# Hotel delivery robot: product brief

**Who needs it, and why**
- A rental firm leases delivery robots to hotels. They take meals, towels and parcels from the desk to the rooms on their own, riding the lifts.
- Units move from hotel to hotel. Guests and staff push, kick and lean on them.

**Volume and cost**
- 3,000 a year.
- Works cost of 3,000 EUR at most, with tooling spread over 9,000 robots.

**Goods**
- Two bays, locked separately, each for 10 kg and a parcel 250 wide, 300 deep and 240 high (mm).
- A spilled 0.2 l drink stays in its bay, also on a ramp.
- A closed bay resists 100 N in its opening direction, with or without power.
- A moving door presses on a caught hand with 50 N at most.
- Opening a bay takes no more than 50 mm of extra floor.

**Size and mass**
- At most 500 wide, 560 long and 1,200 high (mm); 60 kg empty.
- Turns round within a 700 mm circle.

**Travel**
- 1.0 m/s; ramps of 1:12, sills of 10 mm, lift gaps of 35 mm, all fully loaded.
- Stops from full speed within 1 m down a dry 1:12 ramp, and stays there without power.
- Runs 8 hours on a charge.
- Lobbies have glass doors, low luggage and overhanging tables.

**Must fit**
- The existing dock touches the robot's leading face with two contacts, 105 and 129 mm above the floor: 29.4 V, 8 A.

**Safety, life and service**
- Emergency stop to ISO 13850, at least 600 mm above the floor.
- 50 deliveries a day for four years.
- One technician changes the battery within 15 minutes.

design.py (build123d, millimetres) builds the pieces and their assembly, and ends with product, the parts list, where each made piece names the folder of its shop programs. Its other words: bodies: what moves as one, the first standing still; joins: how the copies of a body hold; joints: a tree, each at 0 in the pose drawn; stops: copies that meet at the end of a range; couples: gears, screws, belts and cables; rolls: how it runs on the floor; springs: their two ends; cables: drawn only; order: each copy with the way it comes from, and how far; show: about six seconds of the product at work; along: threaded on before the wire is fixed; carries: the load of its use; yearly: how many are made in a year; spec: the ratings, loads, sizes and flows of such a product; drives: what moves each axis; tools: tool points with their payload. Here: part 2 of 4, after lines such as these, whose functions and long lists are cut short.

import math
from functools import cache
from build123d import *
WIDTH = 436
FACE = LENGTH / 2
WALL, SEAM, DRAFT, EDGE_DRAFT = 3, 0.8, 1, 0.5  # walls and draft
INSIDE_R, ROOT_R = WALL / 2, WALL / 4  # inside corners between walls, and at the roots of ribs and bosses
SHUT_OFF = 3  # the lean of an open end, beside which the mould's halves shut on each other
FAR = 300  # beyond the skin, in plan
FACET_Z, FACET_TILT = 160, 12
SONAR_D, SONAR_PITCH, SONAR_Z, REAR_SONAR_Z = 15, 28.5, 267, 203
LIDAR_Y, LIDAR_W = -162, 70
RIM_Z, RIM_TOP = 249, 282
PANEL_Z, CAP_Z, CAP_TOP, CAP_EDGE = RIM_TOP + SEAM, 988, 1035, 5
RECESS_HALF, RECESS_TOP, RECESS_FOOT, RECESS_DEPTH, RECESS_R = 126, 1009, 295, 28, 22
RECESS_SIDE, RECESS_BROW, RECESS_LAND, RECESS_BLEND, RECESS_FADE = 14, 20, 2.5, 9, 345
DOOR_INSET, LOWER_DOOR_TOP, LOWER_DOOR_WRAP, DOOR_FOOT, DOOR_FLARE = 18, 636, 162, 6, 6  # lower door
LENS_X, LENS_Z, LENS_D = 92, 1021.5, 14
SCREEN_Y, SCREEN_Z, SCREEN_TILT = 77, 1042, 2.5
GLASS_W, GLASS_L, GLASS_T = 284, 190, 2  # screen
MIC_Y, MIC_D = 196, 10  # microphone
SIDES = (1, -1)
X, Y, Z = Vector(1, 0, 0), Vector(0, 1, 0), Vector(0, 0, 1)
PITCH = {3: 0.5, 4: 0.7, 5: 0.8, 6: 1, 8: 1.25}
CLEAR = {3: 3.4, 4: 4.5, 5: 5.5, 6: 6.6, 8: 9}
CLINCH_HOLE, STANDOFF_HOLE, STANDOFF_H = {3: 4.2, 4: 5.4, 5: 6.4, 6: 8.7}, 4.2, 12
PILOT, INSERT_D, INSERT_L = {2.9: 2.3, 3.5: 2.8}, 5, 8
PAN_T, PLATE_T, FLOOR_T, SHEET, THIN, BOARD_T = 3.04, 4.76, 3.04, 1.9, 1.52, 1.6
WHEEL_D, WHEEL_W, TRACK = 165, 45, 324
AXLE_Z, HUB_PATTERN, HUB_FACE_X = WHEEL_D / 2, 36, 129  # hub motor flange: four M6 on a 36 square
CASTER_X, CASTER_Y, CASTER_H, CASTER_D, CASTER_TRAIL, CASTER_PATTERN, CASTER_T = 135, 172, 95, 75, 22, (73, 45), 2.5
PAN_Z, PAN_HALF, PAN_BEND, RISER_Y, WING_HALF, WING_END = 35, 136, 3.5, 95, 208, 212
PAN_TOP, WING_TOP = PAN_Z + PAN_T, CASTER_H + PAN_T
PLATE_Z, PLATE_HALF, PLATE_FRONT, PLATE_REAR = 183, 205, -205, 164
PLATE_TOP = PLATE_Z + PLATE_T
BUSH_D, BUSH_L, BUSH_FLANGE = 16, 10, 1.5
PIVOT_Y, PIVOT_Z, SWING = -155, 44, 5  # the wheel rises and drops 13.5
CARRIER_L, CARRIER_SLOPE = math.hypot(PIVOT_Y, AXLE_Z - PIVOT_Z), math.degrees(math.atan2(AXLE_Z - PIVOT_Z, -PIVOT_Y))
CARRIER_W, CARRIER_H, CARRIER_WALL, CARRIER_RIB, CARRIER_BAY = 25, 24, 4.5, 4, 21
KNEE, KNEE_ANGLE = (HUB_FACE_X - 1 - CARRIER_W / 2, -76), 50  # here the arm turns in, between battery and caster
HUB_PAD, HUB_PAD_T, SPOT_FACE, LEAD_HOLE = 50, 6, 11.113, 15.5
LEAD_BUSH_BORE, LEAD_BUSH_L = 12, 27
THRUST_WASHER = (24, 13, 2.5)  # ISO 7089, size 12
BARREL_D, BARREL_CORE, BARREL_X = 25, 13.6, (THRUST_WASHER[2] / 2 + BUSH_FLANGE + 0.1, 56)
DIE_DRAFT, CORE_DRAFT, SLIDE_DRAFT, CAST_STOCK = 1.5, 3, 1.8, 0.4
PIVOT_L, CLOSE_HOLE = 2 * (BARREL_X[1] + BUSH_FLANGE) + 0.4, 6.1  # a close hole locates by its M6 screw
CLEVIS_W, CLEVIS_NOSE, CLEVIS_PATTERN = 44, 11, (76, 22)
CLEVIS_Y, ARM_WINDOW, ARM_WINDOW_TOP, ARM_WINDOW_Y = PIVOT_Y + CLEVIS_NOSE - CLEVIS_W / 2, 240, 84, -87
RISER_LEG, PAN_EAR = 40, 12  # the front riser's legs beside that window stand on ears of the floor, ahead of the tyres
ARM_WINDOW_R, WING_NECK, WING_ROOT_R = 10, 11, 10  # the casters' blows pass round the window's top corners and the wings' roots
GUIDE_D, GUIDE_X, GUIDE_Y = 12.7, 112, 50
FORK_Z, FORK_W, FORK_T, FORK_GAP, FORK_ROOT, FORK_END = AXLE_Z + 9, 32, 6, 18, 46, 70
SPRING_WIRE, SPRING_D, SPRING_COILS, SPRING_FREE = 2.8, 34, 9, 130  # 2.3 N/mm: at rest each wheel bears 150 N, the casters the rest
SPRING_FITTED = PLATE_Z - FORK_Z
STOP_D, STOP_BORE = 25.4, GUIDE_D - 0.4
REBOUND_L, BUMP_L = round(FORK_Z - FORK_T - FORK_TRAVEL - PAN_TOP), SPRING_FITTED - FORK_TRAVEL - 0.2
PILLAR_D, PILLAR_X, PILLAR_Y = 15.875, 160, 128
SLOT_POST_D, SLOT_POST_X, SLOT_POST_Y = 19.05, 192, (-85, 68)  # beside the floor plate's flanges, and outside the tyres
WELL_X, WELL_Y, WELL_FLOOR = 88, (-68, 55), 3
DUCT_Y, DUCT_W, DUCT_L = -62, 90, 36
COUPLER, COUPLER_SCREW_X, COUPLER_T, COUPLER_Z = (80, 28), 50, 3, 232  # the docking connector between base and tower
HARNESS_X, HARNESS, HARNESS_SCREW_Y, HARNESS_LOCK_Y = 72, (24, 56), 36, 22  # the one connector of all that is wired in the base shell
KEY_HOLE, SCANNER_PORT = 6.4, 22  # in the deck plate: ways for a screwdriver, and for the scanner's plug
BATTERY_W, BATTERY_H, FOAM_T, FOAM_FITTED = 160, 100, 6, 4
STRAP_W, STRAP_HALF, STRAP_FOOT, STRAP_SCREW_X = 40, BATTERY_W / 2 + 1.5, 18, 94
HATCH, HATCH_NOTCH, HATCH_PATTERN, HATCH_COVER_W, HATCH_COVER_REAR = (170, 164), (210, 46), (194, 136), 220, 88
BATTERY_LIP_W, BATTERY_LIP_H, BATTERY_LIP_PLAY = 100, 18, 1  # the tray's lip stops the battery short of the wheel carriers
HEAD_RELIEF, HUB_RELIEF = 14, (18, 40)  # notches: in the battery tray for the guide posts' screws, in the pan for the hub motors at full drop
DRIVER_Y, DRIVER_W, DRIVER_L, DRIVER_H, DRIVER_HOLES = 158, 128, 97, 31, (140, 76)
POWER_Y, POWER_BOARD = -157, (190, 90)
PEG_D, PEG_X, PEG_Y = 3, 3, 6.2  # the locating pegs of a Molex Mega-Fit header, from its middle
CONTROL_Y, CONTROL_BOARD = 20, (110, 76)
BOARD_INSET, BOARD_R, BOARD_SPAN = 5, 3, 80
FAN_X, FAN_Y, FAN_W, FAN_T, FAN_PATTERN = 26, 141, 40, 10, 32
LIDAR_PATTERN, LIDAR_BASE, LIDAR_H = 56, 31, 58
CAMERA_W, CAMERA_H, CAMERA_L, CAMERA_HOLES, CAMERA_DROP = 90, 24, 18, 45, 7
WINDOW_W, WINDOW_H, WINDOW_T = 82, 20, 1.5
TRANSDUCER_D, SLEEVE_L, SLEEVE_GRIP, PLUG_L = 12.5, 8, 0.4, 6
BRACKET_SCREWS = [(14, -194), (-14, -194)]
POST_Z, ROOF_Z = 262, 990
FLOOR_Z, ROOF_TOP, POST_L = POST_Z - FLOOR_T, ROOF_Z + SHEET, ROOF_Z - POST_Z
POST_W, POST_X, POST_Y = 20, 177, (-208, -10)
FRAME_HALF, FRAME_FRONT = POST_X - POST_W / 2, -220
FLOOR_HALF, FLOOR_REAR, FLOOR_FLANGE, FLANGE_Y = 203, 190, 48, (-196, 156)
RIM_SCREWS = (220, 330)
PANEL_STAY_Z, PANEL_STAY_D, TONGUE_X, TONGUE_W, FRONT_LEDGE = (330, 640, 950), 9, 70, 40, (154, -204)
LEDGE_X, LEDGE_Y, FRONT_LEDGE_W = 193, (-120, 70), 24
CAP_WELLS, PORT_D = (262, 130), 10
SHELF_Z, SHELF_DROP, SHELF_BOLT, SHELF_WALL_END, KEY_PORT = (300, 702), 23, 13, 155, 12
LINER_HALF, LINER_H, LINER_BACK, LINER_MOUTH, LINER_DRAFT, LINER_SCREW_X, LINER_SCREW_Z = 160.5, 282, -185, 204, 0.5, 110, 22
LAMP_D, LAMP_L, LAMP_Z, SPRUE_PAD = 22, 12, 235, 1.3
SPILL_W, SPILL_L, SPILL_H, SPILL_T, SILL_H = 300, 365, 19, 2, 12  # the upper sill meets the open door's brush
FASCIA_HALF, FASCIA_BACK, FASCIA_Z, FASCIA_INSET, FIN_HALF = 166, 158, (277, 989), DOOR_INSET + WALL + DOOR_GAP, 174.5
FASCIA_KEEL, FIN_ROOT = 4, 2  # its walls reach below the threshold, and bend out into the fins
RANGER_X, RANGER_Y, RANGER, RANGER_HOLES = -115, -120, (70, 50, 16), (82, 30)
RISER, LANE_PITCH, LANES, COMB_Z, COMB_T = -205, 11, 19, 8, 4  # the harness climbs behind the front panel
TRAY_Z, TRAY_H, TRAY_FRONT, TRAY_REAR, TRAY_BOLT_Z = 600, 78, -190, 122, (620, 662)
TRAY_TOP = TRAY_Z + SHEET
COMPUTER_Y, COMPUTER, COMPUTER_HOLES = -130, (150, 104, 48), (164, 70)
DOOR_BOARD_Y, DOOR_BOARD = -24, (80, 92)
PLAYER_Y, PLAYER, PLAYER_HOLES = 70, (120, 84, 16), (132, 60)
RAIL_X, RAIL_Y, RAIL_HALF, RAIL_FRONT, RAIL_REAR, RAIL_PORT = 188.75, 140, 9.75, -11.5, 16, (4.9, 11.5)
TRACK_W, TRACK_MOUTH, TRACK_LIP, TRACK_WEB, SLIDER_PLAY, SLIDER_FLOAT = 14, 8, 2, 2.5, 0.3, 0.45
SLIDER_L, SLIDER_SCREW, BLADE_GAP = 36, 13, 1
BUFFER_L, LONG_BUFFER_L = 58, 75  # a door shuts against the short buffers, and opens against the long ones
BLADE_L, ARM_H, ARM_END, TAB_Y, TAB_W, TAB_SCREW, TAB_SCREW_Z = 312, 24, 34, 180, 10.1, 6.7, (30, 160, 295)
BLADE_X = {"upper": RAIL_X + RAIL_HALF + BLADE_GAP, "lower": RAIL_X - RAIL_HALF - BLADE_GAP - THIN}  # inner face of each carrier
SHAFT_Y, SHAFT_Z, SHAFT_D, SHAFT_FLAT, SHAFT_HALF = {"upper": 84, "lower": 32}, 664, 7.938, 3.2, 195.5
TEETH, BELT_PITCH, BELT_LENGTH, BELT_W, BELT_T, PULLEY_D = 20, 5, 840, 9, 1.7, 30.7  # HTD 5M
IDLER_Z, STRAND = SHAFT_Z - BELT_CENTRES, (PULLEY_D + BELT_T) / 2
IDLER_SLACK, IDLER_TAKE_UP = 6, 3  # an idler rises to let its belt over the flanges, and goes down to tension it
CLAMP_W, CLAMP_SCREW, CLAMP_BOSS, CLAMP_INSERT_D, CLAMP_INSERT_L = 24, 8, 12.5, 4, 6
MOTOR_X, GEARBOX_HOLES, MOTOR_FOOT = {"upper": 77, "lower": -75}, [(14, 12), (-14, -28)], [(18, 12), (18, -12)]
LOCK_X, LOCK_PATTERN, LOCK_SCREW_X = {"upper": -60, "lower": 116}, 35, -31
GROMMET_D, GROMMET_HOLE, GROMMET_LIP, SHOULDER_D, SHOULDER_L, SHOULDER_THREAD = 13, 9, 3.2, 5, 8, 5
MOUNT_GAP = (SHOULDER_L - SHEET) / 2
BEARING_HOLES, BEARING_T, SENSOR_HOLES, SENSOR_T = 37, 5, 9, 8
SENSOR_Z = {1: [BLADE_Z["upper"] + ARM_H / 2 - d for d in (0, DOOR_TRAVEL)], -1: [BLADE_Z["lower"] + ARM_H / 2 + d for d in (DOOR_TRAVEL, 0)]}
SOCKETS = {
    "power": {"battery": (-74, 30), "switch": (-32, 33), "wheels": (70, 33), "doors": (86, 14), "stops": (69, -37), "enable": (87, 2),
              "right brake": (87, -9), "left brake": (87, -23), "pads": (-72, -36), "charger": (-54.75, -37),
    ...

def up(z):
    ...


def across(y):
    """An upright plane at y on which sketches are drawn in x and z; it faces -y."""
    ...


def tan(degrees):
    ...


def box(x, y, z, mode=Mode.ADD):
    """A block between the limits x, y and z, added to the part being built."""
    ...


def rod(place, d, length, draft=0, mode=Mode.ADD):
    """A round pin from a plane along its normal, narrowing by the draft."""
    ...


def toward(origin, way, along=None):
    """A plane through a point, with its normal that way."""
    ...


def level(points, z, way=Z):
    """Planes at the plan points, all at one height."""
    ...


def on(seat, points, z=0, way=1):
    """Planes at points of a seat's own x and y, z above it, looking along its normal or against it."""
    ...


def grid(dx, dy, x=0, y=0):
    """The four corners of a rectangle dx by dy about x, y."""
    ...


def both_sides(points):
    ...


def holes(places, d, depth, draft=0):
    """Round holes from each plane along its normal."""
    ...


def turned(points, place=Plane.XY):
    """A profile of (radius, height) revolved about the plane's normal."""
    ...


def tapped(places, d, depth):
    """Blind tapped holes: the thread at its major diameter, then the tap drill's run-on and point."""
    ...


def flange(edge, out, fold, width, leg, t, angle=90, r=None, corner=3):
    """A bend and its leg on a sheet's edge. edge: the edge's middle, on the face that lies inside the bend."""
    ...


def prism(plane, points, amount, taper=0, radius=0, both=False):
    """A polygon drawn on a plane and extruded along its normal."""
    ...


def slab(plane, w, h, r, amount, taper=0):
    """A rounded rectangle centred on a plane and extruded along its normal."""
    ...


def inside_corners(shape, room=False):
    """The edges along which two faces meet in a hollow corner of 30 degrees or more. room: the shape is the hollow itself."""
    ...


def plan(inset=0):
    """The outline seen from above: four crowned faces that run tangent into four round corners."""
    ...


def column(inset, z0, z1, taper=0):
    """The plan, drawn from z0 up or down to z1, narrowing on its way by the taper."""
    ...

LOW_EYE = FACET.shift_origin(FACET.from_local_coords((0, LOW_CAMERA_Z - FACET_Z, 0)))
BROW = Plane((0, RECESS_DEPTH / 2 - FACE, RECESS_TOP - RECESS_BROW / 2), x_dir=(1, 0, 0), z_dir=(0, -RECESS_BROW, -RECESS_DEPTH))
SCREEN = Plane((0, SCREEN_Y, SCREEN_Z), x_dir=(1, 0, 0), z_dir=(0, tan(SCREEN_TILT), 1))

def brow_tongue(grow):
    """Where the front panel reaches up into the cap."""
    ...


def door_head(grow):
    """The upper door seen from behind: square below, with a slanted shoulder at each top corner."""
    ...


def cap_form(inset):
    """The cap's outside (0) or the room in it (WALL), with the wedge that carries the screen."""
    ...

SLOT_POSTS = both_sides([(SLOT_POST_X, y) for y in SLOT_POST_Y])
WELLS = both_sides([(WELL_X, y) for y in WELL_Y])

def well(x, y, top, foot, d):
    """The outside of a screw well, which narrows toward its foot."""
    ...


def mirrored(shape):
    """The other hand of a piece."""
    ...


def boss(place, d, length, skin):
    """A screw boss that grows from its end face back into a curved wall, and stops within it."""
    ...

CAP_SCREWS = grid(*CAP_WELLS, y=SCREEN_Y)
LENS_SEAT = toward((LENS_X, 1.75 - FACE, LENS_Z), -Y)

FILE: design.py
MIC_SEAT = toward((0, MIC_Y, CAP_TOP), Z)


def cap_wells():
    below_ledge = slab(SCREEN.offset(-GLASS_T - 1).reverse(), GLASS_W, GLASS_L, 0, 80)
    return [well(x, y, SCREEN_Z + 10, ROOF_TOP, 11) & below_ledge for x, y in CAP_SCREWS]


def cap_pad():
    """The wall under the ledge that the screen's glass lies on."""
    return slab(SCREEN.offset(-1).reverse(), GLASS_W + 7, GLASS_L + 7, 9, GLASS_T + WALL - 1, 20)


def make_top_cap(drilled=True):
    with BuildPart() as part:
        add(cap_form(0))
        add(cap_form(WALL), mode=Mode.SUBTRACT)
        add([brow_tongue(SEAM), door_head(SEAM)], mode=Mode.SUBTRACT)
        add(cap_pad())
        add(cap_wells())  # hollow legs under the glass, each with a brass insert in its foot
        add(slab(SCREEN.reverse(), GLASS_W + 1, GLASS_L + 1, 6.5, GLASS_T, 6), mode=Mode.SUBTRACT)
        add(slab(toward((0, SCREEN_Y, SCREEN_Z + 10), -Z, X), 238, 154, 4, 24, DRAFT), mode=Mode.SUBTRACT)
        add([well(x, y, SCREEN_Z + 10, ROOF_TOP + INSERT_L + 2 + WELL_FLOOR, 6) for x, y in CAP_SCREWS], mode=Mode.SUBTRACT)
        holes(level(CAP_SCREWS, ROOF_TOP), INSERT_D, INSERT_L + 2)
        if drilled:
            holes([LENS_SEAT.offset(2).reverse()], LENS_D, 7)
            holes([MIC_SEAT.offset(2).reverse()], MIC_D, 7)
    return part.part


def liner_form(inset):
    """A bay's outside (0) or its room (WALL). The floor is level, and the ceiling takes the draft of both."""
    with BuildPart() as part:
        for y in (LINER_MOUTH + WALL, LINER_BACK + inset):
            narrow = (LINER_MOUTH - y) * tan(LINER_DRAFT)
            high = LINER_H - 2 * narrow
            with BuildSketch(across(y)):
                with Locations((0, high / 2)):
                    Rectangle(2 * (LINER_HALF - narrow - inset), high - 2 * inset)
        loft(ruled=True)
        fillet(part.edges().filter_by(lambda e: e.center().Y < LINER_MOUTH), 9 - inset)
    return part.part


LINER_SCREWS = [toward((s * LINER_SCREW_X, LINER_BACK + WALL, LINER_SCREW_Z), Y) for s in SIDES]
FLANGE_SCREWS = [toward((s * LINER_SCREW_X, LINER_MOUTH + WALL, -SHELF_BOLT), Y) for s in SIDES]
LINER_PORTS = [toward((x, y, LINER_H - 2 * (LINER_MOUTH - y) * tan(LINER_DRAFT)), Z) for x, y in CAP_SCREWS]


def make_bay_liner(drilled=True):
    """One bay, open toward the doors, with a flange, a lamp hole, two vents and, in its ceiling, ports for the cap's screws"""
    with BuildPart() as part:
        add(liner_form(0))
        face = toward((0, LINER_MOUTH + WALL, (LINER_H + 2 - SHELF_DROP) / 2), -Y, X)
        add(slab(face, WIDTH, WIDTH, 0, WALL))
        fillet(inside_corners(part.part), INSIDE_R)
        outline = slab(face, 2 * LINER_HALF + 2, LINER_H + 2 + SHELF_DROP, 8, 2 * WALL, 2)
        add(slab(face, WIDTH, WIDTH, 0, 2 * WALL).cut(outline), mode=Mode.SUBTRACT)
        rod(toward((0, LINER_BACK, LINER_H / 2), -Y), 16, SPRUE_PAD, 60)
        add(liner_form(WALL), mode=Mode.SUBTRACT)
        holes([p.reverse() for p in LINER_SCREWS + FLANGE_SCREWS], CLEAR[4] + 0.5, WALL, 2)
        holes([toward((0, LINER_BACK + WALL, LAMP_Z), -Y)], LAMP_D + 0.4, WALL)
        with BuildSketch(across(LINER_BACK + WALL)):
            for s in SIDES:
                for k in range(-2, 3):
                    with Locations((s * 100 + 6 * k, 190)):
                        SlotOverall(32 - 5 * abs(k), 3, rotation=90)
        extrude(amount=WALL, mode=Mode.SUBTRACT)
        if drilled:
            holes([p.offset(1).reverse() for p in LINER_PORTS], PORT_D, WALL + 2)
    return part.part


def spill_form(inset, height=SPILL_H):
    with BuildPart() as part:
        flare = (height - SPILL_H) * tan(20)
        add(slab(toward((0, 0, height), -Z, X), SPILL_W + 2 * (flare - inset), SPILL_L + 2 * (flare - inset), 24 + flare - inset, height - inset, 20))
        fillet(part.edges().group_by(Axis.Z)[0], 6 - inset)
    return part.part


def make_spill_tray():
    """Lies loose on a bay's floor"""
    with BuildPart() as part:
        add(spill_form(0))
        add(spill_form(SPILL_T), mode=Mode.SUBTRACT)
    return part.part


def fascia_outline(half, z0, z1):
    """What lies behind the rails within these limits; its edges have draft."""
    return slab(toward((0, FASCIA_BACK, (z0 + z1) / 2), Y, X), 2 * half, z1 - z0, 0, FACE - FASCIA_BACK, EDGE_DRAFT)


def fascia_form(inset):
    """The fascia's outside with its fins (0) or the room behind it (WALL). It is open at the top and at the foot, which lean for the shut-off."""
    low, high, fall = FASCIA_Z[0] - FASCIA_KEEL, FASCIA_Z[1], (FACE - FASCIA_BACK) * tan(SHUT_OFF)
    ends = [(FASCIA_BACK, low), (FACE, low + fall), (FACE, high - fall), (FASCIA_BACK, high)]
    with BuildPart() as part:
        with BuildSketch() as section:
            with Locations((0, FASCIA_BACK)):
                Trapezoid(2 * (FASCIA_HALF - inset), FACE - FASCIA_BACK, 90 - EDGE_DRAFT, align=(Align.CENTER, Align.MIN))
            add(plan(FASCIA_INSET + inset), mode=Mode.INTERSECT)
            fillet(section.vertices().group_by(Axis.Y)[1], INSIDE_R + WALL - inset)
            with Locations((0, FASCIA_BACK - inset)):
                Rectangle(2 * FIN_HALF, 2 * WALL)
            fillet(section.vertices().group_by(Axis.Y)[1].sort_by(Axis.X)[1:3], FIN_ROOT + inset)
        extrude(amount=CAP_TOP)
        add(prism(Plane.YZ, ends, FAR, both=True), mode=Mode.INTERSECT)
    return part.part


def bay_mouths(grow, taper):
    """The fascia's two openings, from just off the liners' flanges outward; each one's sill keeps its spill tray in."""
    low, high = WALL + SILL_H, LINER_H - WALL
    return [slab(toward((0, LINER_MOUTH + WALL + 0.3, z + (low + high) / 2), Y, X), 2 * (LINER_HALF - WALL + grow), high - low + 2 * grow,
                 6 + grow, 20, taper) for z in SHELF_Z]


def in_bays(planes):
    return [toward(p.origin + z * Z, p.z_dir) for z in SHELF_Z for p in planes]


def make_bay_fascia():
    """Frames both bays close behind the lower door and covers the drives. Fins reach out to the rails, and a threshold to the rim"""
    with BuildPart() as part:
        add(fascia_form(0))
        add(fascia_outline(FAR, FASCIA_Z[0], FASCIA_Z[0] + 3.8) & column(WALL + SEAM, RIM_Z, CAP_TOP))
        roots = lambda: inside_corners(part.part).filter_by_position(Axis.X, 1 - FIN_HALF, FIN_HALF - 1)
        fillet(roots().filter_by_position(Axis.Z, FASCIA_Z[0] + 2, RIM_TOP), INSIDE_R)
        add(fascia_form(WALL), mode=Mode.SUBTRACT)
        within, wells = column(FASCIA_INSET + WALL / 2, RIM_Z, CAP_TOP), in_bays(FLANGE_SCREWS)
        add([collar & within for collar in bay_mouths(2.2, -DRAFT)] + [boss(p, 14, 20, within) for p in wells])
        fillet(roots(), ROOT_R)
        add(bay_mouths(0, -DRAFT), mode=Mode.SUBTRACT)
        holes([p.offset(WALL) for p in wells], 9, 20, -DRAFT)
        holes(wells, CLEAR[4] + 0.5, WALL, -DRAFT)
        for s in SIDES:  # each screw of the lower door is run to this notch to be undone; the lowest two, 3 below its middle, need a slim driver
            add(slab(toward((s * FIN_HALF, FASCIA_BACK, LOWER_DOOR_TOP), Y, X), 14, 9, 2, WALL + FIN_ROOT, -DRAFT), mode=Mode.SUBTRACT)
    return part.part


# ---------------------------------------------------------------- chassis
GUIDES = both_sides([(GUIDE_X, GUIDE_Y)])
CLEVIS_SCREWS = grid(*CLEVIS_PATTERN, y=CLEVIS_Y)
PILLARS = grid(2 * PILLAR_X, 2 * PILLAR_Y)
CASTERS = grid(2 * CASTER_X, 2 * CASTER_Y)
CASTER_SCREWS = [p for x, y in CASTERS for p in grid(*CASTER_PATTERN, x, y)]
STRAP_SCREWS = grid(2 * STRAP_SCREW_X, STRAP_W / 2)
HATCH_SCREWS = grid(*HATCH_PATTERN)
DRIVER_SCREWS = grid(*DRIVER_HOLES, y=DRIVER_Y)
LIDAR_SCREWS = grid(LIDAR_PATTERN, LIDAR_PATTERN, y=LIDAR_Y)
FAN_SCREWS = [p for s in SIDES for p in grid(FAN_PATTERN, FAN_PATTERN, s * FAN_X, FAN_Y)]
COUPLER_SCREWS = both_sides([(COUPLER_SCREW_X, DUCT_Y)])
HARNESS_SCREWS, HARNESS_LOCKS = ([(HARNESS_X, s * y) for s in SIDES] for y in (HARNESS_SCREW_Y, HARNESS_LOCK_Y))
# Each board's size, and the far face of the plate that its standoffs are pressed into. The base controller hangs over the battery hatch.
BOARDS = {"power": (POWER_BOARD, toward((0, POWER_Y, CASTER_H), Z, X)), "control": (CONTROL_BOARD, toward((0, CONTROL_Y, PLATE_TOP), -Z, -X)),
          "door": (DOOR_BOARD, toward((0, DOOR_BOARD_Y, TRAY_Z), Z, X))}


def board_holes(name):
    """One in each corner, and one in the middle of the front and rear edges if these are longer than the span."""
    w, h = BOARDS[name][0]
    middles = [(0, s * (h / 2 - BOARD_INSET)) for s in SIDES if w > BOARD_SPAN]
    return grid(w - 2 * BOARD_INSET, h - 2 * BOARD_INSET) + middles


def standoffs(name):
    return on(BOARDS[name][1], board_holes(name))


def key_holes(z):
    """Over the screws of power board and wheel driver, which come out at the open ends of the chassis with the deck in place."""
    return level([(p.origin.X, p.origin.Y) for p in standoffs("power")] + DRIVER_SCREWS, z)


def bend_start(seat, z, radius):
    """The y of a bend's axis at height z, if the bent leg's outer face is to lie in the seat's plane."""
    return seat.origin.Y - (radius - seat.z_dir.Z * (seat.origin.Z - z)) / seat.z_dir.Y


def camera_back(eye):
    return eye.offset(-WALL - WINDOW_T - 0.5 - CAMERA_L)


def camera_holes(eye):
    """The camera's two tapped holes, on its back and looking into it."""
    back = camera_back(eye)
    return [back.shift_origin(back.from_local_coords((s * CAMERA_HOLES / 2, -CAMERA_DROP, 0))) for s in SIDES]


def make_chassis_pan():
    """A low floor with the battery hatch and the guide posts, stepped up at both ends into wings over the casters.
    The wheel carriers reach forward through a window in the front riser, into which the hatch runs out."""
    bend, floor_end, front = PAN_BEND + PAN_T, RISER_Y - PAN_BEND, ARM_WINDOW + 2 * RISER_LEG
    with BuildPart() as part:
        with BuildSketch(up(PAN_Z)) as floor:
            Rectangle(2 * PAN_HALF, 2 * floor_end)
            with Locations((0, PAN_EAR / 2 - floor_end)):
                Rectangle(front, PAN_EAR)
            fillet([v for v in floor.vertices() if abs(v.Y) < floor_end - 1], 8)
        extrude(amount=PAN_T)
        for s, width in ((-1, front), (1, 2 * PAN_HALF)):
            add(flange((0, s * floor_end, PAN_TOP), s * Y, Z, width, CASTER_H - PAN_TOP - 2 * PAN_BEND, PAN_T, r=PAN_BEND, corner=0))
            add(flange((0, s * (RISER_Y + PAN_T), CASTER_H - PAN_BEND), Z, s * Y, width, WING_NECK, PAN_T, r=PAN_BEND, corner=0))
            root = RISER_Y + bend + WING_NECK
            with BuildSketch(up(CASTER_H)) as wing:
                with Locations((0, s * (root + WING_END) / 2)):
                    Rectangle(2 * WING_HALF, WING_END - root)
                fillet([v for v in wing.vertices() if abs(v.Y) > root + 1], 45)
                fillet([v for v in wing.vertices() if abs(v.Y) < root + 1], 8)
            extrude(amount=PAN_T)
            at_root = part.edges().filter_by(Axis.Z).filter_by_position(Axis.Y, s * root - 0.1, s * root + 0.1)
            fillet(at_root.filter_by_position(Axis.X, -width / 2 - 0.1, width / 2 + 0.1), WING_ROOT_R)
        holes(level(GUIDES, PAN_Z) + level(PILLARS, CASTER_H), CLEAR[6], PAN_T)
        add([slab(up(PAN_Z), *size, 1.5, PAN_T) for size in (HATCH, HATCH_NOTCH)], mode=Mode.SUBTRACT)
        add([slab(edge, *HUB_RELIEF, 4, PAN_T) for edge in level(both_sides([(PAN_HALF, 0)]), PAN_Z)], mode=Mode.SUBTRACT)
        holes(level(CASTER_SCREWS, CASTER_H) + level(HATCH_SCREWS, PAN_Z), CLINCH_HOLE[5], PAN_T)
        add(slab(across(ARM_WINDOW_Y), ARM_WINDOW, 2 * ARM_WINDOW_TOP, ARM_WINDOW_R, 25), mode=Mode.SUBTRACT)
        box((-HATCH[0] / 2, HATCH[0] / 2), (ARM_WINDOW_Y, 0), (PAN_Z, PAN_TOP), Mode.SUBTRACT)
        fillet(part.edges().filter_by(Axis.Z).filter_by_position(Axis.Y, ARM_WINDOW_Y - 0.1, ARM_WINDOW_Y + 0.1), 3)
        holes(level(CLEVIS_SCREWS[1:3], CASTER_H), CLEAR[6], PAN_T)
        holes(level(CLEVIS_SCREWS[::3], CASTER_H), CLOSE_HOLE, PAN_T)
        holes(standoffs("power"), STANDOFF_HOLE, PAN_T)
        holes(level(DRIVER_SCREWS, CASTER_H), CLINCH_HOLE[4], PAN_T)
    return part.part


def coupler_hole(z, t):
    return slab(toward((0, DUCT_Y, z), Z, X), COUPLER[0] + 1, COUPLER[1] + 1, 6.5, t)


def harness_body(z, high, play=0):
    return slab(toward((HARNESS_X, 0, z), Z, X), HARNESS[0] + play, HARNESS[1] + play, 4, high)


def make_deck_plate():
    """Closes the chassis and carries the tower, the scanner and the base shell."""
    with BuildPart() as part:
        add(slab(toward((0, (PLATE_FRONT + PLATE_REAR) / 2, PLATE_Z), Z, X), 2 * PLATE_HALF, PLATE_REAR - PLATE_FRONT, 35, PLATE_T))
        add(coupler_hole(PLATE_Z, PLATE_T), mode=Mode.SUBTRACT)
        add(harness_body(PLATE_Z, PLATE_T, 1), mode=Mode.SUBTRACT)
        holes(level([(0, LIDAR_Y)], PLATE_Z), SCANNER_PORT, PLATE_T)
        holes(key_holes(PLATE_Z), KEY_HOLE, PLATE_T)
        holes(level(GUIDES + PILLARS, PLATE_Z), CLEAR[6], PLATE_T)
        holes(level(SLOT_POSTS, PLATE_Z), CLEAR[8], PLATE_T)
        holes(level(both_sides([(FAN_X, FAN_Y)]), PLATE_Z), FAN_W - 6, PLATE_T)  # fan and speaker hang under these
        holes(standoffs("control"), STANDOFF_HOLE, PLATE_T)
        holes(level(WELLS + BRACKET_SCREWS + COUPLER_SCREWS + HARNESS_SCREWS, PLATE_Z), 4, PLATE_T)  # tapped M4
        holes(level(LIDAR_SCREWS + FAN_SCREWS, PLATE_Z), 3, PLATE_T)  # tapped M3
    return part.part


def tap_depth(length, thread):
    return min(2 * thread + 2, int(length / 3))


def pillar(d, length, thread):
    """A round bar, faced to length, chamfered and tapped at both ends."""
    with BuildPart() as part:
        Cylinder(d / 2, length, align=(Align.CENTER, Align.CENTER, Align.MIN))
        chamfer(part.edges().filter_by(GeomType.CIRCLE), 0.5)
        ends = [toward((0, 0, 0), Z), toward((0, 0, length), -Z)]
        tapped(ends, thread, tap_depth(length, thread))
        add([turned([(0, 0), (thread / 2 + 0.3, 0), (0, thread / 2 + 0.3)], end) for end in ends], mode=Mode.SUBTRACT)
    return part.part


PILLAR_SIZES = {"guide": (GUIDE_D, PLATE_Z - PAN_TOP, 6), "wing": (PILLAR_D, PLATE_Z - WING_TOP, 6), "slot": (SLOT_POST_D, FLOOR_Z - PLATE_TOP, 8),
                "pivot": (GUIDE_D, PIVOT_L, 6)}


def make_guide_post():
    return pillar(*PILLAR_SIZES["guide"])


def make_wing_pillar():
    return pillar(*PILLAR_SIZES["wing"])


def make_slot_post():
    return pillar(*PILLAR_SIZES["slot"])


def make_pivot_pin():
    return pillar(*PILLAR_SIZES["pivot"])


def make_pivot_clevis():
    """Hangs under the front wing; the pivot pin of both carriers is clamped between its cheeks, which are drilled after bending."""
    flat, under = PIVOT_L / 2 - PAN_T, CASTER_H - PAN_T
    with BuildPart() as part:
        add(slab(toward((0, CLEVIS_Y, under), Z, X), 2 * flat, CLEVIS_W, 0, PAN_T))
        for s in SIDES:
            add(flange((s * flat, CLEVIS_Y, under), s * X, -Z, CLEVIS_W, under - PAN_T - PIVOT_Z + CLEVIS_NOSE, PAN_T, corner=10))
        holes(level(CLEVIS_SCREWS, under), CLINCH_HOLE[6], PAN_T)
        holes([toward((-PIVOT_L, PIVOT_Y, PIVOT_Z), X)], CLOSE_HOLE, 2 * PIVOT_L)
    return part.part


HUB_HOLES = grid(HUB_PATTERN, HUB_PATTERN)
CARRIER_SEAT = up(AXLE_Z).rotated((CARRIER_SLOPE, 0, 0))  # a carrier's own frame: x is the wheel's axis, and -y leads to the pivot
SPRING_SEAT = Plane(CARRIER_SEAT.location.inverse() * Pos(0, 0, FORK_Z))


def on_arm(along, aside):
    """A point of the carrier's plan: so far from the knee toward the wheel, or toward the pivot if negative, and outward of the arm's middle."""
    if along == 0:
        return Vector(KNEE) + Vector(aside, -aside * tan(KNEE_ANGLE / 2))
    return Vector(KNEE) + Vector(aside, along).rotate(Axis.Z, 0 if along > 0 else -KNEE_ANGLE)


def carrier_sections():
    """The carrier at the parting: the cranked arm, the voids between its zigzag ribs, and the forked tail."""
    half, tail = CARRIER_W / 2, HUB_PAD / 2 + 2
    strip = lambda inset: [on_arm(along, s * (inset - half)) for s in SIDES for along in (tail - inset - KNEE[1], 0, -CARRIER_L)[::s]]
    with BuildSketch() as arm:
        Polygon(*strip(0), align=None)
        fillet(arm.vertices(), 4)
        split(bisect_by=across(-CARRIER_L), keep=Keep.BOTTOM)
        split(bisect_by=Plane.YZ.offset(BARREL_X[0] + 3))
    nodes = [on_arm(k * CARRIER_BAY, (half - 3) * (1 if k % 2 else -1)) for k in range(-4, 4)]
    with BuildSketch() as voids:
        Polygon(*strip(CARRIER_WALL), align=None)
        for a, b in zip(nodes, nodes[1:]):
            SlotCenterPoint((a + b) / 2, b, CARRIER_RIB, mode=Mode.SUBTRACT)
        split(bisect_by=across(BARREL_D / 4 - CARRIER_L), keep=Keep.BOTTOM)
        fillet(voids.vertices(), 1.5)
    neck = [(KNEE[0] + s * (half - 1), tail - 4) for s in SIDES]
    tines = [[(GUIDE_X + s * FORK_W / 2, y) for y in (FORK_ROOT - FORK_GAP / 2, FORK_END)] for s in SIDES]
    with BuildSketch() as fork:
        Polygon(neck[0], *tines[0], *tines[1][::-1], neck[1], align=None)
        SlotCenterPoint((GUIDE_X, FORK_END), (GUIDE_X, FORK_ROOT), FORK_GAP, mode=Mode.SUBTRACT)
        fillet(fork.vertices().group_by(Axis.Y)[-1], 2)
    return arm.sketch, voids.sketch, fork.sketch


def barrel_ends(stock=0):
    """The inner and the outer end of the carrier's barrel, looking into it."""
    return [toward((x - s * stock, -CARRIER_L, 0), s * X, Y) for x, s in zip(BARREL_X, SIDES)]


def carrier_casting(stock):
    """The right-hand die casting, parted at z = 0, with so much stock on the hub motor's pad and on the barrel's ends."""
    arm, voids, fork = carrier_sections()
    depth, barrel = CARRIER_H / 2, BARREL_X[1] - BARREL_X[0] + 2 * stock
    with BuildPart() as tail:
        extrude(fork, amount=CARRIER_H, taper=DIE_DRAFT)
        mirror(about=Plane.XY)
        add(slab(SPRING_SEAT.reverse(), FAR, FAR, 0, FORK_T), mode=Mode.INTERSECT)
    with BuildPart() as part:
        extrude(arm, amount=depth, taper=DIE_DRAFT)
        with BuildSketch(up(depth)):
            offset(voids, amount=depth * tan(CORE_DRAFT), mode=Mode.ADD)
        extrude(amount=-depth, taper=CORE_DRAFT, mode=Mode.SUBTRACT)
        pad = HUB_PAD_T + 2 * stock + HUB_PAD * tan(DIE_DRAFT)
        add(slab(Plane((HUB_FACE_X - HUB_PAD_T / 2, 0, 0)), pad, HUB_PAD, 0, HUB_PAD / 2, DIE_DRAFT))
        fillet(part.edges().filter_by(Axis.X).group_by(Axis.Z)[-1], 6)
        mirror(about=Plane.XY)
        add(tail.part)
        rod(barrel_ends(stock)[0], BARREL_D, barrel)
        holes([end.offset(barrel / 2).reverse() for end in barrel_ends(stock)], BARREL_CORE, barrel / 2, -SLIDE_DRAFT)
    return part.part


def make_wheel_carrier_right():
    """A trailing arm. Its barrel is reamed H7 for the bushes, and its forked tail straddles the spring's post with 2.6 to each side."""
    with BuildPart() as part:
        add(carrier_casting(CAST_STOCK))
        split(bisect_by=Plane.YZ.offset(HUB_FACE_X), keep=Keep.BOTTOM)
        holes(barrel_ends(CAST_STOCK), BARREL_D + 1, CAST_STOCK)
        holes(barrel_ends()[:1], BUSH_D, BARREL_X[1] - BARREL_X[0])
        chamfer(part.edges().filter_by(GeomType.CIRCLE).filter_by(lambda e: abs(e.radius - BUSH_D / 2) < 0.01), 0.5)
        seats = [toward((HUB_FACE_X - HUB_PAD_T, y, z), X) for y, z in HUB_HOLES]
        holes(seats, CLEAR[6], HUB_PAD_T)
        holes([seat.reverse() for seat in seats], SPOT_FACE, 2)
        holes([toward((HUB_FACE_X, 0, 0), -X)], LEAD_HOLE, CARRIER_W + 2)
    return part.part


def make_wheel_carrier_left():
    return mirrored(make_wheel_carrier_right())


def tube(outer, inner, length, start=0):
    with BuildPart() as part:
        with BuildSketch(up(start)):
            Circle(outer / 2)
            Circle(inner / 2, mode=Mode.SUBTRACT)
        extrude(amount=length)
    return part.part


def make_suspension_spring():
    return tube(SPRING_D, SPRING_D - 2 * SPRING_WIRE, SPRING_FITTED)

def make_bump_stop():
    return tube(STOP_D, STOP_BORE, BUMP_L)


def make_rebound_stop():
    return tube(STOP_D, STOP_BORE, REBOUND_L)


def make_lead_bush():
    """Lines a carrier's hole, so that the hub motor's leads do not chafe as it swings."""
    return tube(LEAD_HOLE + SLEEVE_GRIP, LEAD_BUSH_BORE, LEAD_BUSH_L)


def make_sensor_sleeve():
    """Holds a transducer in its seat and keeps the shell from ringing with it."""
    return tube(SONAR_D + SLEEVE_GRIP, TRANSDUCER_D - SLEEVE_GRIP, SLEEVE_L)


def make_battery_tray():
    """Closes the hatch from below; the battery comes out on it. A lip holds the battery at the front, where the hatch is open."""
    front = SHEET - BATTERY_W / 2 - BATTERY_LIP_PLAY
    with BuildPart() as part:
        add(slab(toward((0, (front + HATCH_COVER_REAR) / 2, -SHEET), Z, X), HATCH_COVER_W, HATCH_COVER_REAR - front, 8, SHEET))
        add(flange((0, front, 0), -Y, Z, BATTERY_LIP_W, BATTERY_LIP_H - SHEET, SHEET))
        holes(level(HATCH_SCREWS, -SHEET), CLEAR[5], SHEET)
        holes(level(GUIDES, -SHEET), HEAD_RELIEF, SHEET)
        holes(level(STRAP_SCREWS, -SHEET), CLINCH_HOLE[4], SHEET)
    return part.part


STRAP_H = BATTERY_H + FOAM_FITTED


def make_battery_strap():
    with BuildPart() as part:
        add(slab(up(STRAP_H), 2 * (STRAP_HALF - THIN), STRAP_W, 0, THIN))
        for s in SIDES:
            add(flange((s * (STRAP_HALF - THIN), 0, STRAP_H), s * X, -Z, STRAP_W, STRAP_H - 3 * THIN, THIN, corner=0))
            add(flange((s * (STRAP_HALF + THIN), 0, 2 * THIN), -Z, s * X, STRAP_W, STRAP_FOOT, THIN))
        holes(level(STRAP_SCREWS, 0), CLEAR[4], THIN)
    return part.part


def make_camera_bracket():
    """Hangs under the deck plate and tilts the lower camera up."""
    under = PLATE_Z - THIN
    start = bend_start(camera_back(LOW_EYE), under - THIN, 2 * THIN)
    with BuildPart() as part:
        box((-30, 30), (start, BRACKET_SCREWS[0][1] + 7), (under, PLATE_Z))
        fillet(part.edges().filter_by(Axis.Z).group_by(Axis.Y)[-1], 3)
        add(flange((0, start, under), -Y, -Z, 60, 18, THIN, 90 - FACET_TILT))
        holes(level(BRACKET_SCREWS, under), CLEAR[4], THIN)
        holes(key_holes(under), KEY_HOLE, THIN)
        holes([p.reverse() for p in camera_holes(LOW_EYE)], CLEAR[3], THIN)
    return part.part


def bare_board(name):
    with BuildPart() as part:
        add(slab(Plane.XY, *BOARDS[name][0], BOARD_R, BOARD_T))
        holes(level(board_holes(name), 0), 3.2, BOARD_T)
    return part.part


def make_power_board():
    x, y = SOCKETS["power"]["wheels"]
    with BuildPart() as part:
        add(bare_board("power"))
        holes(level([(x + PEG_X, y + s * PEG_Y) for s in SIDES], 0), PEG_D, BOARD_T)
    return part.part


def make_base_controller():
    return bare_board("control")


def make_door_board():
    return bare_board("door")


# ---------------------------------------------------------------- tower frame
POSTS = both_sides([(POST_X, y) for y in POST_Y])
RAILS = both_sides([(RAIL_X, RAIL_Y)])
RAIL_PORTS = [(s * RAIL_PORT[0], RAIL_PORT[1]) for s in SIDES]
RAIL_SCREWS = [(x + dx, y + dy) for x, y in RAILS for dx, dy in RAIL_PORTS]
LEDGE_SCREWS = both_sides([(LEDGE_X, y) for y in LEDGE_Y])
PANEL_SCREWS = both_sides([FRONT_LEDGE])
RANGER_SCREWS = grid(*RANGER_HOLES, RANGER_X, RANGER_Y)
PLAYER_SCREWS = grid(*PLAYER_HOLES, y=PLAYER_Y)
COMPUTER_SCREWS = grid(*COMPUTER_HOLES, y=COMPUTER_Y)
MOTOR_SCREWS = [(at[door] + MOUNT_GAP + x, SHAFT_Y[door] + y) for at in (MOTOR_X, LOCK_X) for door in SHAFT_Y for x, y in MOTOR_FOOT]
LOCK_HOLES = grid(LOCK_PATTERN, LOCK_PATTERN)[1:3]
POST_BOLT_Z = [z - SHELF_BOLT for z in SHELF_Z] + list(TRAY_BOLT_Z)


def wall_places(x, heights, ys=POST_Y):
    """Planes on both sides of the tower at a distance x from its middle, looking outward."""
    return [toward((s * x, y, z), s * X) for s in SIDES for y in ys for z in heights]


def bearing_screws(x):
    return wall_places(x, [SHAFT_Z], [y + s * BEARING_HOLES / 2 for y in SHAFT_Y.values() for s in SIDES])


def make_floor_plate():
    """The tower stands on it; its flanges stiffen it and hold the idlers in slots."""
    half = FLOOR_HALF - FLOOR_T
    with BuildPart() as part:
        outline = [(half, FLOOR_REAR), (half, -200), (189, FRAME_FRONT)]
        add(prism(up(FLOOR_Z), outline + [(-x, y) for x, y in outline[::-1]], FLOOR_T, radius=8))
        for s in SIDES:
            add(flange((s * half, sum(FLANGE_Y) / 2, POST_Z), s * X, Z, FLANGE_Y[1] - FLANGE_Y[0], FLOOR_FLANGE - FLOOR_T, FLOOR_T))
        for place in wall_places(FLOOR_HALF, [IDLER_Z + (IDLER_SLACK - IDLER_TAKE_UP) / 2], SHAFT_Y.values()):
            add(slab(toward(place.origin, place.z_dir, Y), CLEAR[5], CLEAR[5] + IDLER_SLACK + IDLER_TAKE_UP, 2.7, FLOOR_T), mode=Mode.SUBTRACT)
        holes(wall_places(FLOOR_HALF, POST_BOLT_Z[:1], POST_Y[1:]), 14, FLOOR_T)  # a key reaches the lower shelf's bolts through these
        add(coupler_hole(FLOOR_Z, FLOOR_T), mode=Mode.SUBTRACT)
        holes(level(COUPLER_SCREWS + RANGER_SCREWS, FLOOR_Z), 4, FLOOR_T)  # tapped M4
        holes(level(SLOT_POSTS, FLOOR_Z), CLEAR[8], FLOOR_T)
        holes(level(POSTS, FLOOR_Z), CLEAR[5], FLOOR_T)
        holes(level(RAIL_SCREWS + grid(*RIM_SCREWS), FLOOR_Z), CLEAR[4], FLOOR_T)
    return part.part


def make_roof_plate():
    """Ties posts and rails together and closes the tracks; its tab aims the upper camera down."""
    front = bend_start(camera_back(BROW), ROOF_TOP + SHEET, 2 * SHEET)
    outline = [(FLOOR_HALF, 164), (FLOOR_HALF, -190), (188, FRAME_FRONT), (150, FRAME_FRONT), (130, front)]
    with BuildPart() as part:
        add(prism(up(ROOF_Z), outline + [(-x, y) for x, y in outline[::-1]], SHEET, radius=6))
        add(flange((0, front, ROOF_TOP), -Y, Z, 70, 50, SHEET, math.degrees(math.atan2(RECESS_BROW, RECESS_DEPTH))))
        holes([p.reverse() for p in camera_holes(BROW)], CLEAR[3], SHEET)
        holes(level(POSTS, ROOF_Z), CLEAR[5], SHEET)
        holes(level(RAIL_SCREWS + CAP_SCREWS, ROOF_Z), CLEAR[4], SHEET)
        holes(level(LEDGE_SCREWS + PANEL_SCREWS + PLAYER_SCREWS, ROOF_Z), CLINCH_HOLE[4], SHEET)
    return part.part


def post_section():
    """A 20 square tube with a screw port on four diagonal webs."""
    with BuildSketch() as section:
        RectangleRounded(POST_W, POST_W, 1.5)
        with BuildSketch(mode=Mode.PRIVATE) as voids:
            Rectangle(POST_W - 3.4, POST_W - 3.4)
            Circle(4.2, mode=Mode.SUBTRACT)
            for angle in (45, -45):
                Rectangle(30, 1.5, rotation=angle, mode=Mode.SUBTRACT)
            fillet(voids.vertices(), 0.6)
        add(voids.sketch, mode=Mode.SUBTRACT)
        Circle((5 - PITCH[5]) / 2, mode=Mode.SUBTRACT)
    return section.face()


POST_SIDE_HOLES = [toward((POST_W / 2, 0, z - POST_Z), -X) for z in POST_BOLT_Z]


def section_ends(points):
    return level(points, 0) + level(points, POST_L, -Z)


def make_tower_post():
    with BuildPart() as part:
        extrude(post_section(), amount=POST_L, dir=Z)
        holes(section_ends([(0, 0)]), 5, 13)  # tapped M5
        holes(POST_SIDE_HOLES, CLEAR[5], POST_W)
    return part.part


TRACK_DEPTH = RAIL_HALF - TRACK_LIP - TRACK_WEB / 2
TRACK_X = (TRACK_WEB + TRACK_DEPTH) / 2
RAIL_SENSOR_HOLES = [toward((s * SENSOR_HOLES / 2, RAIL_FRONT, z - POST_Z), Y) for pair in SENSOR_Z.values() for z in pair for s in SIDES]


def rail_section():
    """Two T-tracks back to back, one for each door, and two screw ports."""
    with BuildSketch() as section:
        with Locations((0, (RAIL_FRONT + RAIL_REAR) / 2)):
            Rectangle(2 * RAIL_HALF, RAIL_REAR - RAIL_FRONT)
        for s in SIDES:
            with Locations((s * TRACK_X, 0)):
                Rectangle(TRACK_DEPTH, TRACK_W, mode=Mode.SUBTRACT)
            with Locations((s * RAIL_HALF, 0)):
                Rectangle(3 * TRACK_LIP, TRACK_MOUTH, mode=Mode.SUBTRACT)
        fillet(section.vertices(), 0.4)
        with Locations(RAIL_PORTS):
            Circle((4 - PITCH[4]) / 2, mode=Mode.SUBTRACT)
    return section.face()


def make_door_rail():
    with BuildPart() as part:
        extrude(rail_section(), amount=POST_L, dir=Z)
        holes(section_ends(RAIL_PORTS), 4, 11)  # tapped M4
        holes(RAIL_SENSOR_HOLES, 3, -RAIL_FRONT - TRACK_W / 2)  # tapped M3
    return part.part


BUFFER = (TRACK_DEPTH + 0.4, TRACK_W + 0.6)


def make_long_buffer():
    with BuildPart() as part:
        add(slab(Plane.XY, *BUFFER, 0.5, LONG_BUFFER_L))
    return part.part


def make_door_buffer():
    with BuildPart() as part:
        add(slab(Plane.XY, *BUFFER, 0.5, BUFFER_L))
    return part.part


def side_walls(z, fold, y0, y1, height):
    """The two walls by which a shelf or tray is bolted between the posts; each runs forward as an ear to the front post."""
    for s in SIDES:
        add(flange((s * (FRAME_HALF - 2 * SHEET), (y0 + y1) / 2, z), s * X, fold, y1 - y0, 3, SHEET, corner=0))
        low, high = sorted((z + fold.Z * (SHEET + 3), z + fold.Z * (height - SHEET)))
        ear = [(FRAME_FRONT, low), (y1, low), (y1, high), (FRAME_FRONT, high)]
        add(prism(Plane.YZ.offset(s * (FRAME_HALF - SHEET / 2) - SHEET / 2), ear, SHEET))


SHELF_NUTS = [toward((s * LINER_SCREW_X, y, z), way)
              for y, z, way in ((LINER_BACK - SHEET, LINER_SCREW_Z, -Y), (LINER_MOUTH - SHEET, -SHELF_BOLT, -Y)) for s in SIDES]


def make_bay_shelf():
    """A bay's liner lies on its face at z = 0 and is screwed to its two lips."""
    half, front, rear = FRAME_HALF - 2 * SHEET, LINER_BACK + SHEET, LINER_MOUTH - 2 * SHEET
    with BuildPart() as part:
        box((-half, half), (front, SHELF_WALL_END), (-SHEET, 0))
        box((-SPILL_W / 2, SPILL_W / 2), (front, rear), (-SHEET, 0))
        side_walls(-SHEET, -Z, front + 6, SHELF_WALL_END, SHELF_DROP)
        add(flange((0, front, 0), -Y, Z, 270, LINER_SCREW_Z + 8, SHEET))
        add(flange((0, rear, -SHEET), Y, -Z, SPILL_W, SHELF_DROP - 2 * SHEET, SHEET))
        holes(wall_places(FRAME_HALF - SHEET, [-SHELF_BOLT]), CLINCH_HOLE[5], SHEET)
        holes(level(grid(*RIM_SCREWS), -SHEET), KEY_PORT, SHEET)  # the rim's four screws are driven through these
        holes([p.reverse() for p in SHELF_NUTS], CLINCH_HOLE[4], SHEET)
    return part.part


def make_cable_comb():
    """Is stuck to a shelf's front lip. The cables are pressed through its slits into a row of eyes along y = 0."""
    back, front = LINER_BACK - SHEET - RISER, -6
    eyes = [((k - LANES // 2) * LANE_PITCH, 0) for k in range(LANES)]
    with BuildPart() as part:
        add(slab(Plane((0, (back + front) / 2, 0)), LANES * LANE_PITCH + 6, back - front, 2, COMB_T, EDGE_DRAFT))
        holes(level(eyes, 0), 3.8, COMB_T, -EDGE_DRAFT)
        add([slab(Plane((x, front, 0)), 1.6, -2 * front, 0, COMB_T, -EDGE_DRAFT) for x, _ in eyes], mode=Mode.SUBTRACT)
    return part.part


def make_drive_tray():
    """Lies in the dead band between the bays, with both door drives and the computer."""
    half = FRAME_HALF - 2 * SHEET
    with BuildPart() as part:
        box((-half, half), (TRAY_FRONT, TRAY_REAR), (TRAY_Z, TRAY_TOP))
        side_walls(TRAY_TOP, Z, TRAY_FRONT + 6, TRAY_REAR - 6, TRAY_H)
        holes(wall_places(FRAME_HALF - SHEET, TRAY_BOLT_Z), CLINCH_HOLE[5], SHEET)
        holes(wall_places(FRAME_HALF - SHEET, [SHAFT_Z], SHAFT_Y.values()), 14, SHEET)
        holes(bearing_screws(FRAME_HALF - SHEET), CLINCH_HOLE[4], SHEET)
        holes(level(MOTOR_SCREWS + COMPUTER_SCREWS, TRAY_Z), CLINCH_HOLE[4], SHEET)
        holes(standoffs("door"), STANDOFF_HOLE, SHEET)
    return part.part


# ---------------------------------------------------------------- door drives
SLIDER_Z = (SLIDER_L / 2, BLADE_L - SLIDER_L / 2)
SLIDER_REACH = BLADE_GAP + RAIL_HALF - TRACK_WEB / 2 - SLIDER_FLOAT
SLIDER_NECK = BLADE_GAP + TRACK_LIP + SLIDER_FLOAT


def make_door_carrier_right():
    """A blade at x = 0 with a tab for the door and an arm, which takes the belt clamp and trips the end switches; it has the holes of both doors."""
    front, start = RAIL_Y - 8, TAB_Y - THIN
    outline = [(ARM_END, 0), (RAIL_Y + 12, 0), (RAIL_Y + 20, 14), (start, 14), (start, BLADE_L), (front, BLADE_L), (front, ARM_H), (ARM_END, ARM_H)]
    with BuildPart() as part:
        add(prism(Plane.YZ, outline, THIN))
        fillet(part.edges().filter_by(Axis.X).filter_by(lambda e: e.center().Y < start - 1), 2)
        add(flange((THIN, start, (BLADE_L + 14) / 2), Y, X, BLADE_L - 14, TAB_W - 2 * THIN, THIN, corner=2))
        holes([toward((0, RAIL_Y, z + s * SLIDER_SCREW), X) for z in SLIDER_Z for s in SIDES], CLEAR[3], THIN)
        for door, d in (("upper", CLEAR[3]), ("lower", CLINCH_HOLE[3])):
            holes([toward((0, SHAFT_Y[door] + STRAND + s * CLAMP_SCREW, ARM_H / 2), X) for s in SIDES], d, THIN)
        holes([toward((TAB_SCREW, TAB_Y, z), Y) for z in TAB_SCREW_Z], 3.2, THIN)
    return part.part


def make_door_carrier_left():
    return mirrored(make_door_carrier_right())


def make_door_slider():
    """A T-shoe: its neck stands on the carrier at z = 0, and its head, with a lead-in at each end, runs in the track."""
    neck, head = SLIDER_NECK, SLIDER_REACH - SLIDER_NECK
    with BuildPart() as part:
        add(slab(toward((0, 0, neck), -Z, X), SLIDER_L, TRACK_MOUTH - 2 * SLIDER_PLAY, 3, neck, DRAFT))
        add(slab(up(neck), SLIDER_L, TRACK_W - 2 * SLIDER_PLAY, 3, head, EDGE_DRAFT))
        chamfer(part.edges().group_by(Axis.Z)[-1], 0.8)
        screws = level([(s * SLIDER_SCREW, 0) for s in SIDES], 0)
        with BuildSketch(up(SLIDER_REACH)):
            RectangleRounded(SLIDER_L - 5, 9.4, 1)
            with Locations([(s * (SLIDER_SCREW + 3), 0) for s in SIDES]):
                SlotCenterToCenter(6, 5.8, mode=Mode.SUBTRACT)
        extrude(amount=2 - head, taper=DRAFT, mode=Mode.SUBTRACT)
        add(slab(Plane.XY, 2 * SLIDER_SCREW - 7, 3.4, 1, neck - 0.5, DRAFT), mode=Mode.SUBTRACT)
        holes(screws, PILOT[2.9], SLIDER_REACH, 0.6)
    return part.part


CLAMP_REACH = BLADE_X["upper"] - RAIL_X + BELT_W / 2 + 0.1


def clamp_block():
    """The belt clamp's body. Its ends, where the slot opens, lean for the shut-off."""
    high = CLAMP_REACH + 1.8
    with BuildPart() as part:
        for plane, width, lean, mode in ((Plane.XZ, 9, EDGE_DRAFT, Mode.ADD), (Plane.YZ, CLAMP_W, SHUT_OFF, Mode.INTERSECT)):
            with BuildSketch(plane):
                Trapezoid(width, high, 90 - lean, align=(Align.CENTER, Align.MIN))
            extrude(amount=CLAMP_W, both=True, mode=mode)
        fillet(part.edges().group_by(Axis.Z)[1], 1.5)
    return part.part


def make_belt_clamp():
    """Stands on the carrier at z = 0, which closes its slot; the belt's teeth lie in the grooves of the -x flank."""
    with BuildPart() as part:
        add(clamp_block())
        for place in level([(s * CLAMP_SCREW, 0) for s in SIDES], 0):
            rod(place, 2 * CLAMP_INSERT_D, CLAMP_BOSS, EDGE_DRAFT)
        add(slab(Plane.XY, 2 * CLAMP_SCREW, 2.4, 0, CLAMP_BOSS - 0.5, DRAFT))
        add(slab(Plane.XY, BELT_T + 0.3, CLAMP_W + 2, 0, CLAMP_REACH, 0.55), mode=Mode.SUBTRACT)
        holes(level([(-1.4, k * BELT_PITCH) for k in (-1.5, -0.5, 0.5, 1.5)], 0), 3.3, CLAMP_REACH, 0.55)
        holes(level([(s * CLAMP_SCREW, 0) for s in SIDES], 0), CLEAR[3] + 0.1, CLAMP_BOSS, 0.6)
        holes(level([(s * CLAMP_SCREW, 0) for s in SIDES], 0), CLAMP_INSERT_D, CLAMP_INSERT_L + 1, 0.55)  # the upper door's clamps take inserts
    return part.part


def make_cross_shaft():
    """Lies along x, with one flat from end to end for the set screws of clutch, lock and pulleys."""
    with BuildPart() as part:
        rod(Plane.YZ.offset(-SHAFT_HALF), SHAFT_D, 2 * SHAFT_HALF)
        chamfer(part.edges().filter_by(GeomType.CIRCLE), 0.5)
        box((-FAR, FAR), (-5, 5), (SHAFT_FLAT, 5), Mode.SUBTRACT)
    return part.part


def make_motor_bracket():
    """The torque arm of a gearmotor or a lock. Its origin is on the shaft's axis, on the face toward them."""
    foot, half = TRAY_TOP - SHAFT_Z, (LOCK_PATTERN + GROMMET_HOLE) / 2 + 3
    with BuildPart() as part:
        box((0, SHEET), (-half, half), (foot + 2 * SHEET, half))
        fillet(part.edges().filter_by(Axis.X).group_by(Axis.Z)[-1], 4)
        add(flange((SHEET, 0, foot + 2 * SHEET), -Z, X, 2 * half, 23, SHEET))
        holes([Plane.YZ], 16, SHEET)
        holes([toward((0, y, z), X) for y, z in GEARBOX_HOLES + LOCK_HOLES], GROMMET_HOLE, SHEET)
        holes(level(MOTOR_FOOT, foot), CLEAR[4], SHEET)
    return part.part


# ---------------------------------------------------------------- standard parts
HEADS = {"ISO7380": {3: (5.7, 1.65, 2), 4: (7.6, 2.2, 2.5), 5: (9.5, 2.75, 3), 6: (10.5, 3.3, 4), 8: (14, 4.4, 5)},
         "ISO4762": {3: (5.5, 3, 2.5), 6: (10, 6, 5), 8: (13, 8, 6)},
         "TAPPING": {2.9: (5.5, 2.4, 0), 3.5: (6.6, 2.9, 0)}}  # head diameter, head height, key
CLINCH_BODY = {3: (6.3, 1.5), 4: (7.9, 2), 5: (8.7, 2), 6: (11, 4)}


def keyed(solid, top, across_flats, depth):
    """A screw with its hexagon socket, or with a cross recess if it has no key size."""
    with BuildPart() as part:
        add(solid)
        with BuildSketch(up(top)):
            if across_flats:
                RegularPolygon(across_flats / 2, 6, major_radius=False)
            else:
                Rectangle(3, 0.7)
                Rectangle(0.7, 3)
        extrude(amount=-depth, mode=Mode.SUBTRACT)
    return part.part


@cache
def standard(name):
    kind, size = name.split()
    d, *length = (float(v) for v in size.lstrip("M").split("x"))
    r = d / 2
    if kind == "CLINCH":
        wide, high = CLINCH_BODY[d]
        return turned([(r, -0.9), (CLINCH_HOLE[d] / 2, -0.9), (CLINCH_HOLE[d] / 2, 0), (wide / 2, 0), (wide / 2, high), (r, high)])
    if kind == "STANDOFF":
        return tube(STANDOFF_HOLE, d, length[0])
    if kind == "INSERT":
        return tube(d + 1, d, length[0], -length[0])
    if kind == "ISO7089":
        return tube(*THRUST_WASHER) if d == 12 else tube(2 * d, d + 0.3, 1)
    tip = [(0, -length[0]), (0.1 * d, -length[0]), (r, 0.8 * d - length[0])] if kind == "TAPPING" else [(0, -length[0]), (r - 0.12 * d, -length[0]),
                                                                                                        (r, 0.12 * d - length[0])]
    if kind == "ISO4026":
        return keyed(turned([*tip, (r, 0), (0, 0)]), 0, r, 1.9)
    wide, high, key = HEADS[kind][d]
    crown = {"ISO7380": [(0.5, 0.15), (0.45, 0.4), (0.24, 1)], "ISO4762": [(0.5, 0.9), (0.45, 1)], "TAPPING": [(0.5, 0.58), (0.33, 1)]}[kind]
    return keyed(turned([*tip, (r, 0), (wide / 2, 0), *((u * wide, v * high) for u, v in crown), (0, high)]), high, key, 0.55 * high)


def thread(d, start, end, male=False, pitch=None):
    return {"male": male, "d": d, "pitch": pitch or PITCH[d], "from": list(start), "to": list(end)}


# ---------------------------------------------------------------- bought units, each about its own z
def make_hub_motor_stator():
    with BuildPart() as part:
        add(turned([(0, 0), (31, 0), (31, 15), (10, 15), (10, 20), (52, 20), (52, 44), (10, 44), (10, 49), (0, 49)]))
        holes(level(HUB_HOLES, 0), 6, 13)
    return part.part


def make_hub_motor_rotor():
    """The brake lies under the raised cap on its outer face."""
    a, r = TRACK / 2 - WHEEL_W / 2 - HUB_FACE_X, WHEEL_D / 2
    b = a + WHEEL_W
    grooves = [p for z in (a + 12, b - 15) for p in ((r, z), (r - 2, z + 0.5), (r - 2, z + 2.5), (r, z + 3))]
    return turned([(0, 49.1), (10.05, 49.1), (10.05, 45), (52.5, 45), (52.5, 19), (10.05, 19), (10.05, 15.1), (31.5, 15.1), (31.5, a), (60, a),
                   (62, a + 2), (66, a + 2), (68, a), (r - 5, a), (r - 1.5, a + 1.5), (r, a + 5), *grooves,
                   (r, b - 5), (r - 1.5, b - 1.5), (r - 5, b), (68, b), (66, b - 2), (58, b - 2), (54, b),
                   (38, b), (37, b + 14), (35, b + 16), (0, b + 16)])


CASTER_AXLE = Vector(0, CASTER_TRAIL, CASTER_D / 2 - CASTER_H)
CASTER_HOLES = grid(*CASTER_PATTERN)


def make_caster_plate():
    with BuildPart() as part:
        add(slab(up(-CASTER_T), 92, 60, 6, CASTER_T))
        add(turned([(0, -CASTER_T), (20, -CASTER_T), (20, -10), (5, -10), (5, -24), (0, -24)]))
        holes(level(CASTER_HOLES, -CASTER_T), CLEAR[5], CASTER_T)
    return part.part


def make_caster_fork():
    with BuildPart() as part:
        rod(up(-16.5), 40, 6.5)
        y, z = CASTER_AXLE.Y, CASTER_AXLE.Z
        add(prism(Plane.YZ, [(-14, -14), (-14, -36), (y - 12, z - 20), (y + 22, z - 14), (y + 24, z + 14), (16, -14)], 12, radius=5, both=True))
        holes([toward((0, 0, -10), -Z)], 10.1, 14.1)
        holes([toward(CASTER_AXLE - 12 * X, X)], 8.1, 24)
    return part.part


def make_caster_wheels():
    r = CASTER_D / 2
    half = [(4, 12.1), (r - 6, 12.1), (r - 6, 13), (r - 2, 13), (r, 15), (r, 25), (r - 2, 27), (r - 7, 27), (r - 9, 25), (0, 25)]
    return turned([(u, -v) for u, v in half[::-1]] + half)


def make_guide_bush():
    """Its flange lies on the carrier at z = 0."""
    bore, r = GUIDE_D / 2 + 0.03, BUSH_D / 2 + 0.02
    return turned([(bore, -BUSH_L), (r - 0.3, -BUSH_L), (r, 0.8 - BUSH_L), (r, 0), (11, 0), (11, BUSH_FLANGE - 0.4), (10.6, BUSH_FLANGE),
                   (bore + 0.4, BUSH_FLANGE), (bore, BUSH_FLANGE - 0.4)])


BATTERY_PLUG = Vector(-66, 55, BATTERY_H + 8)
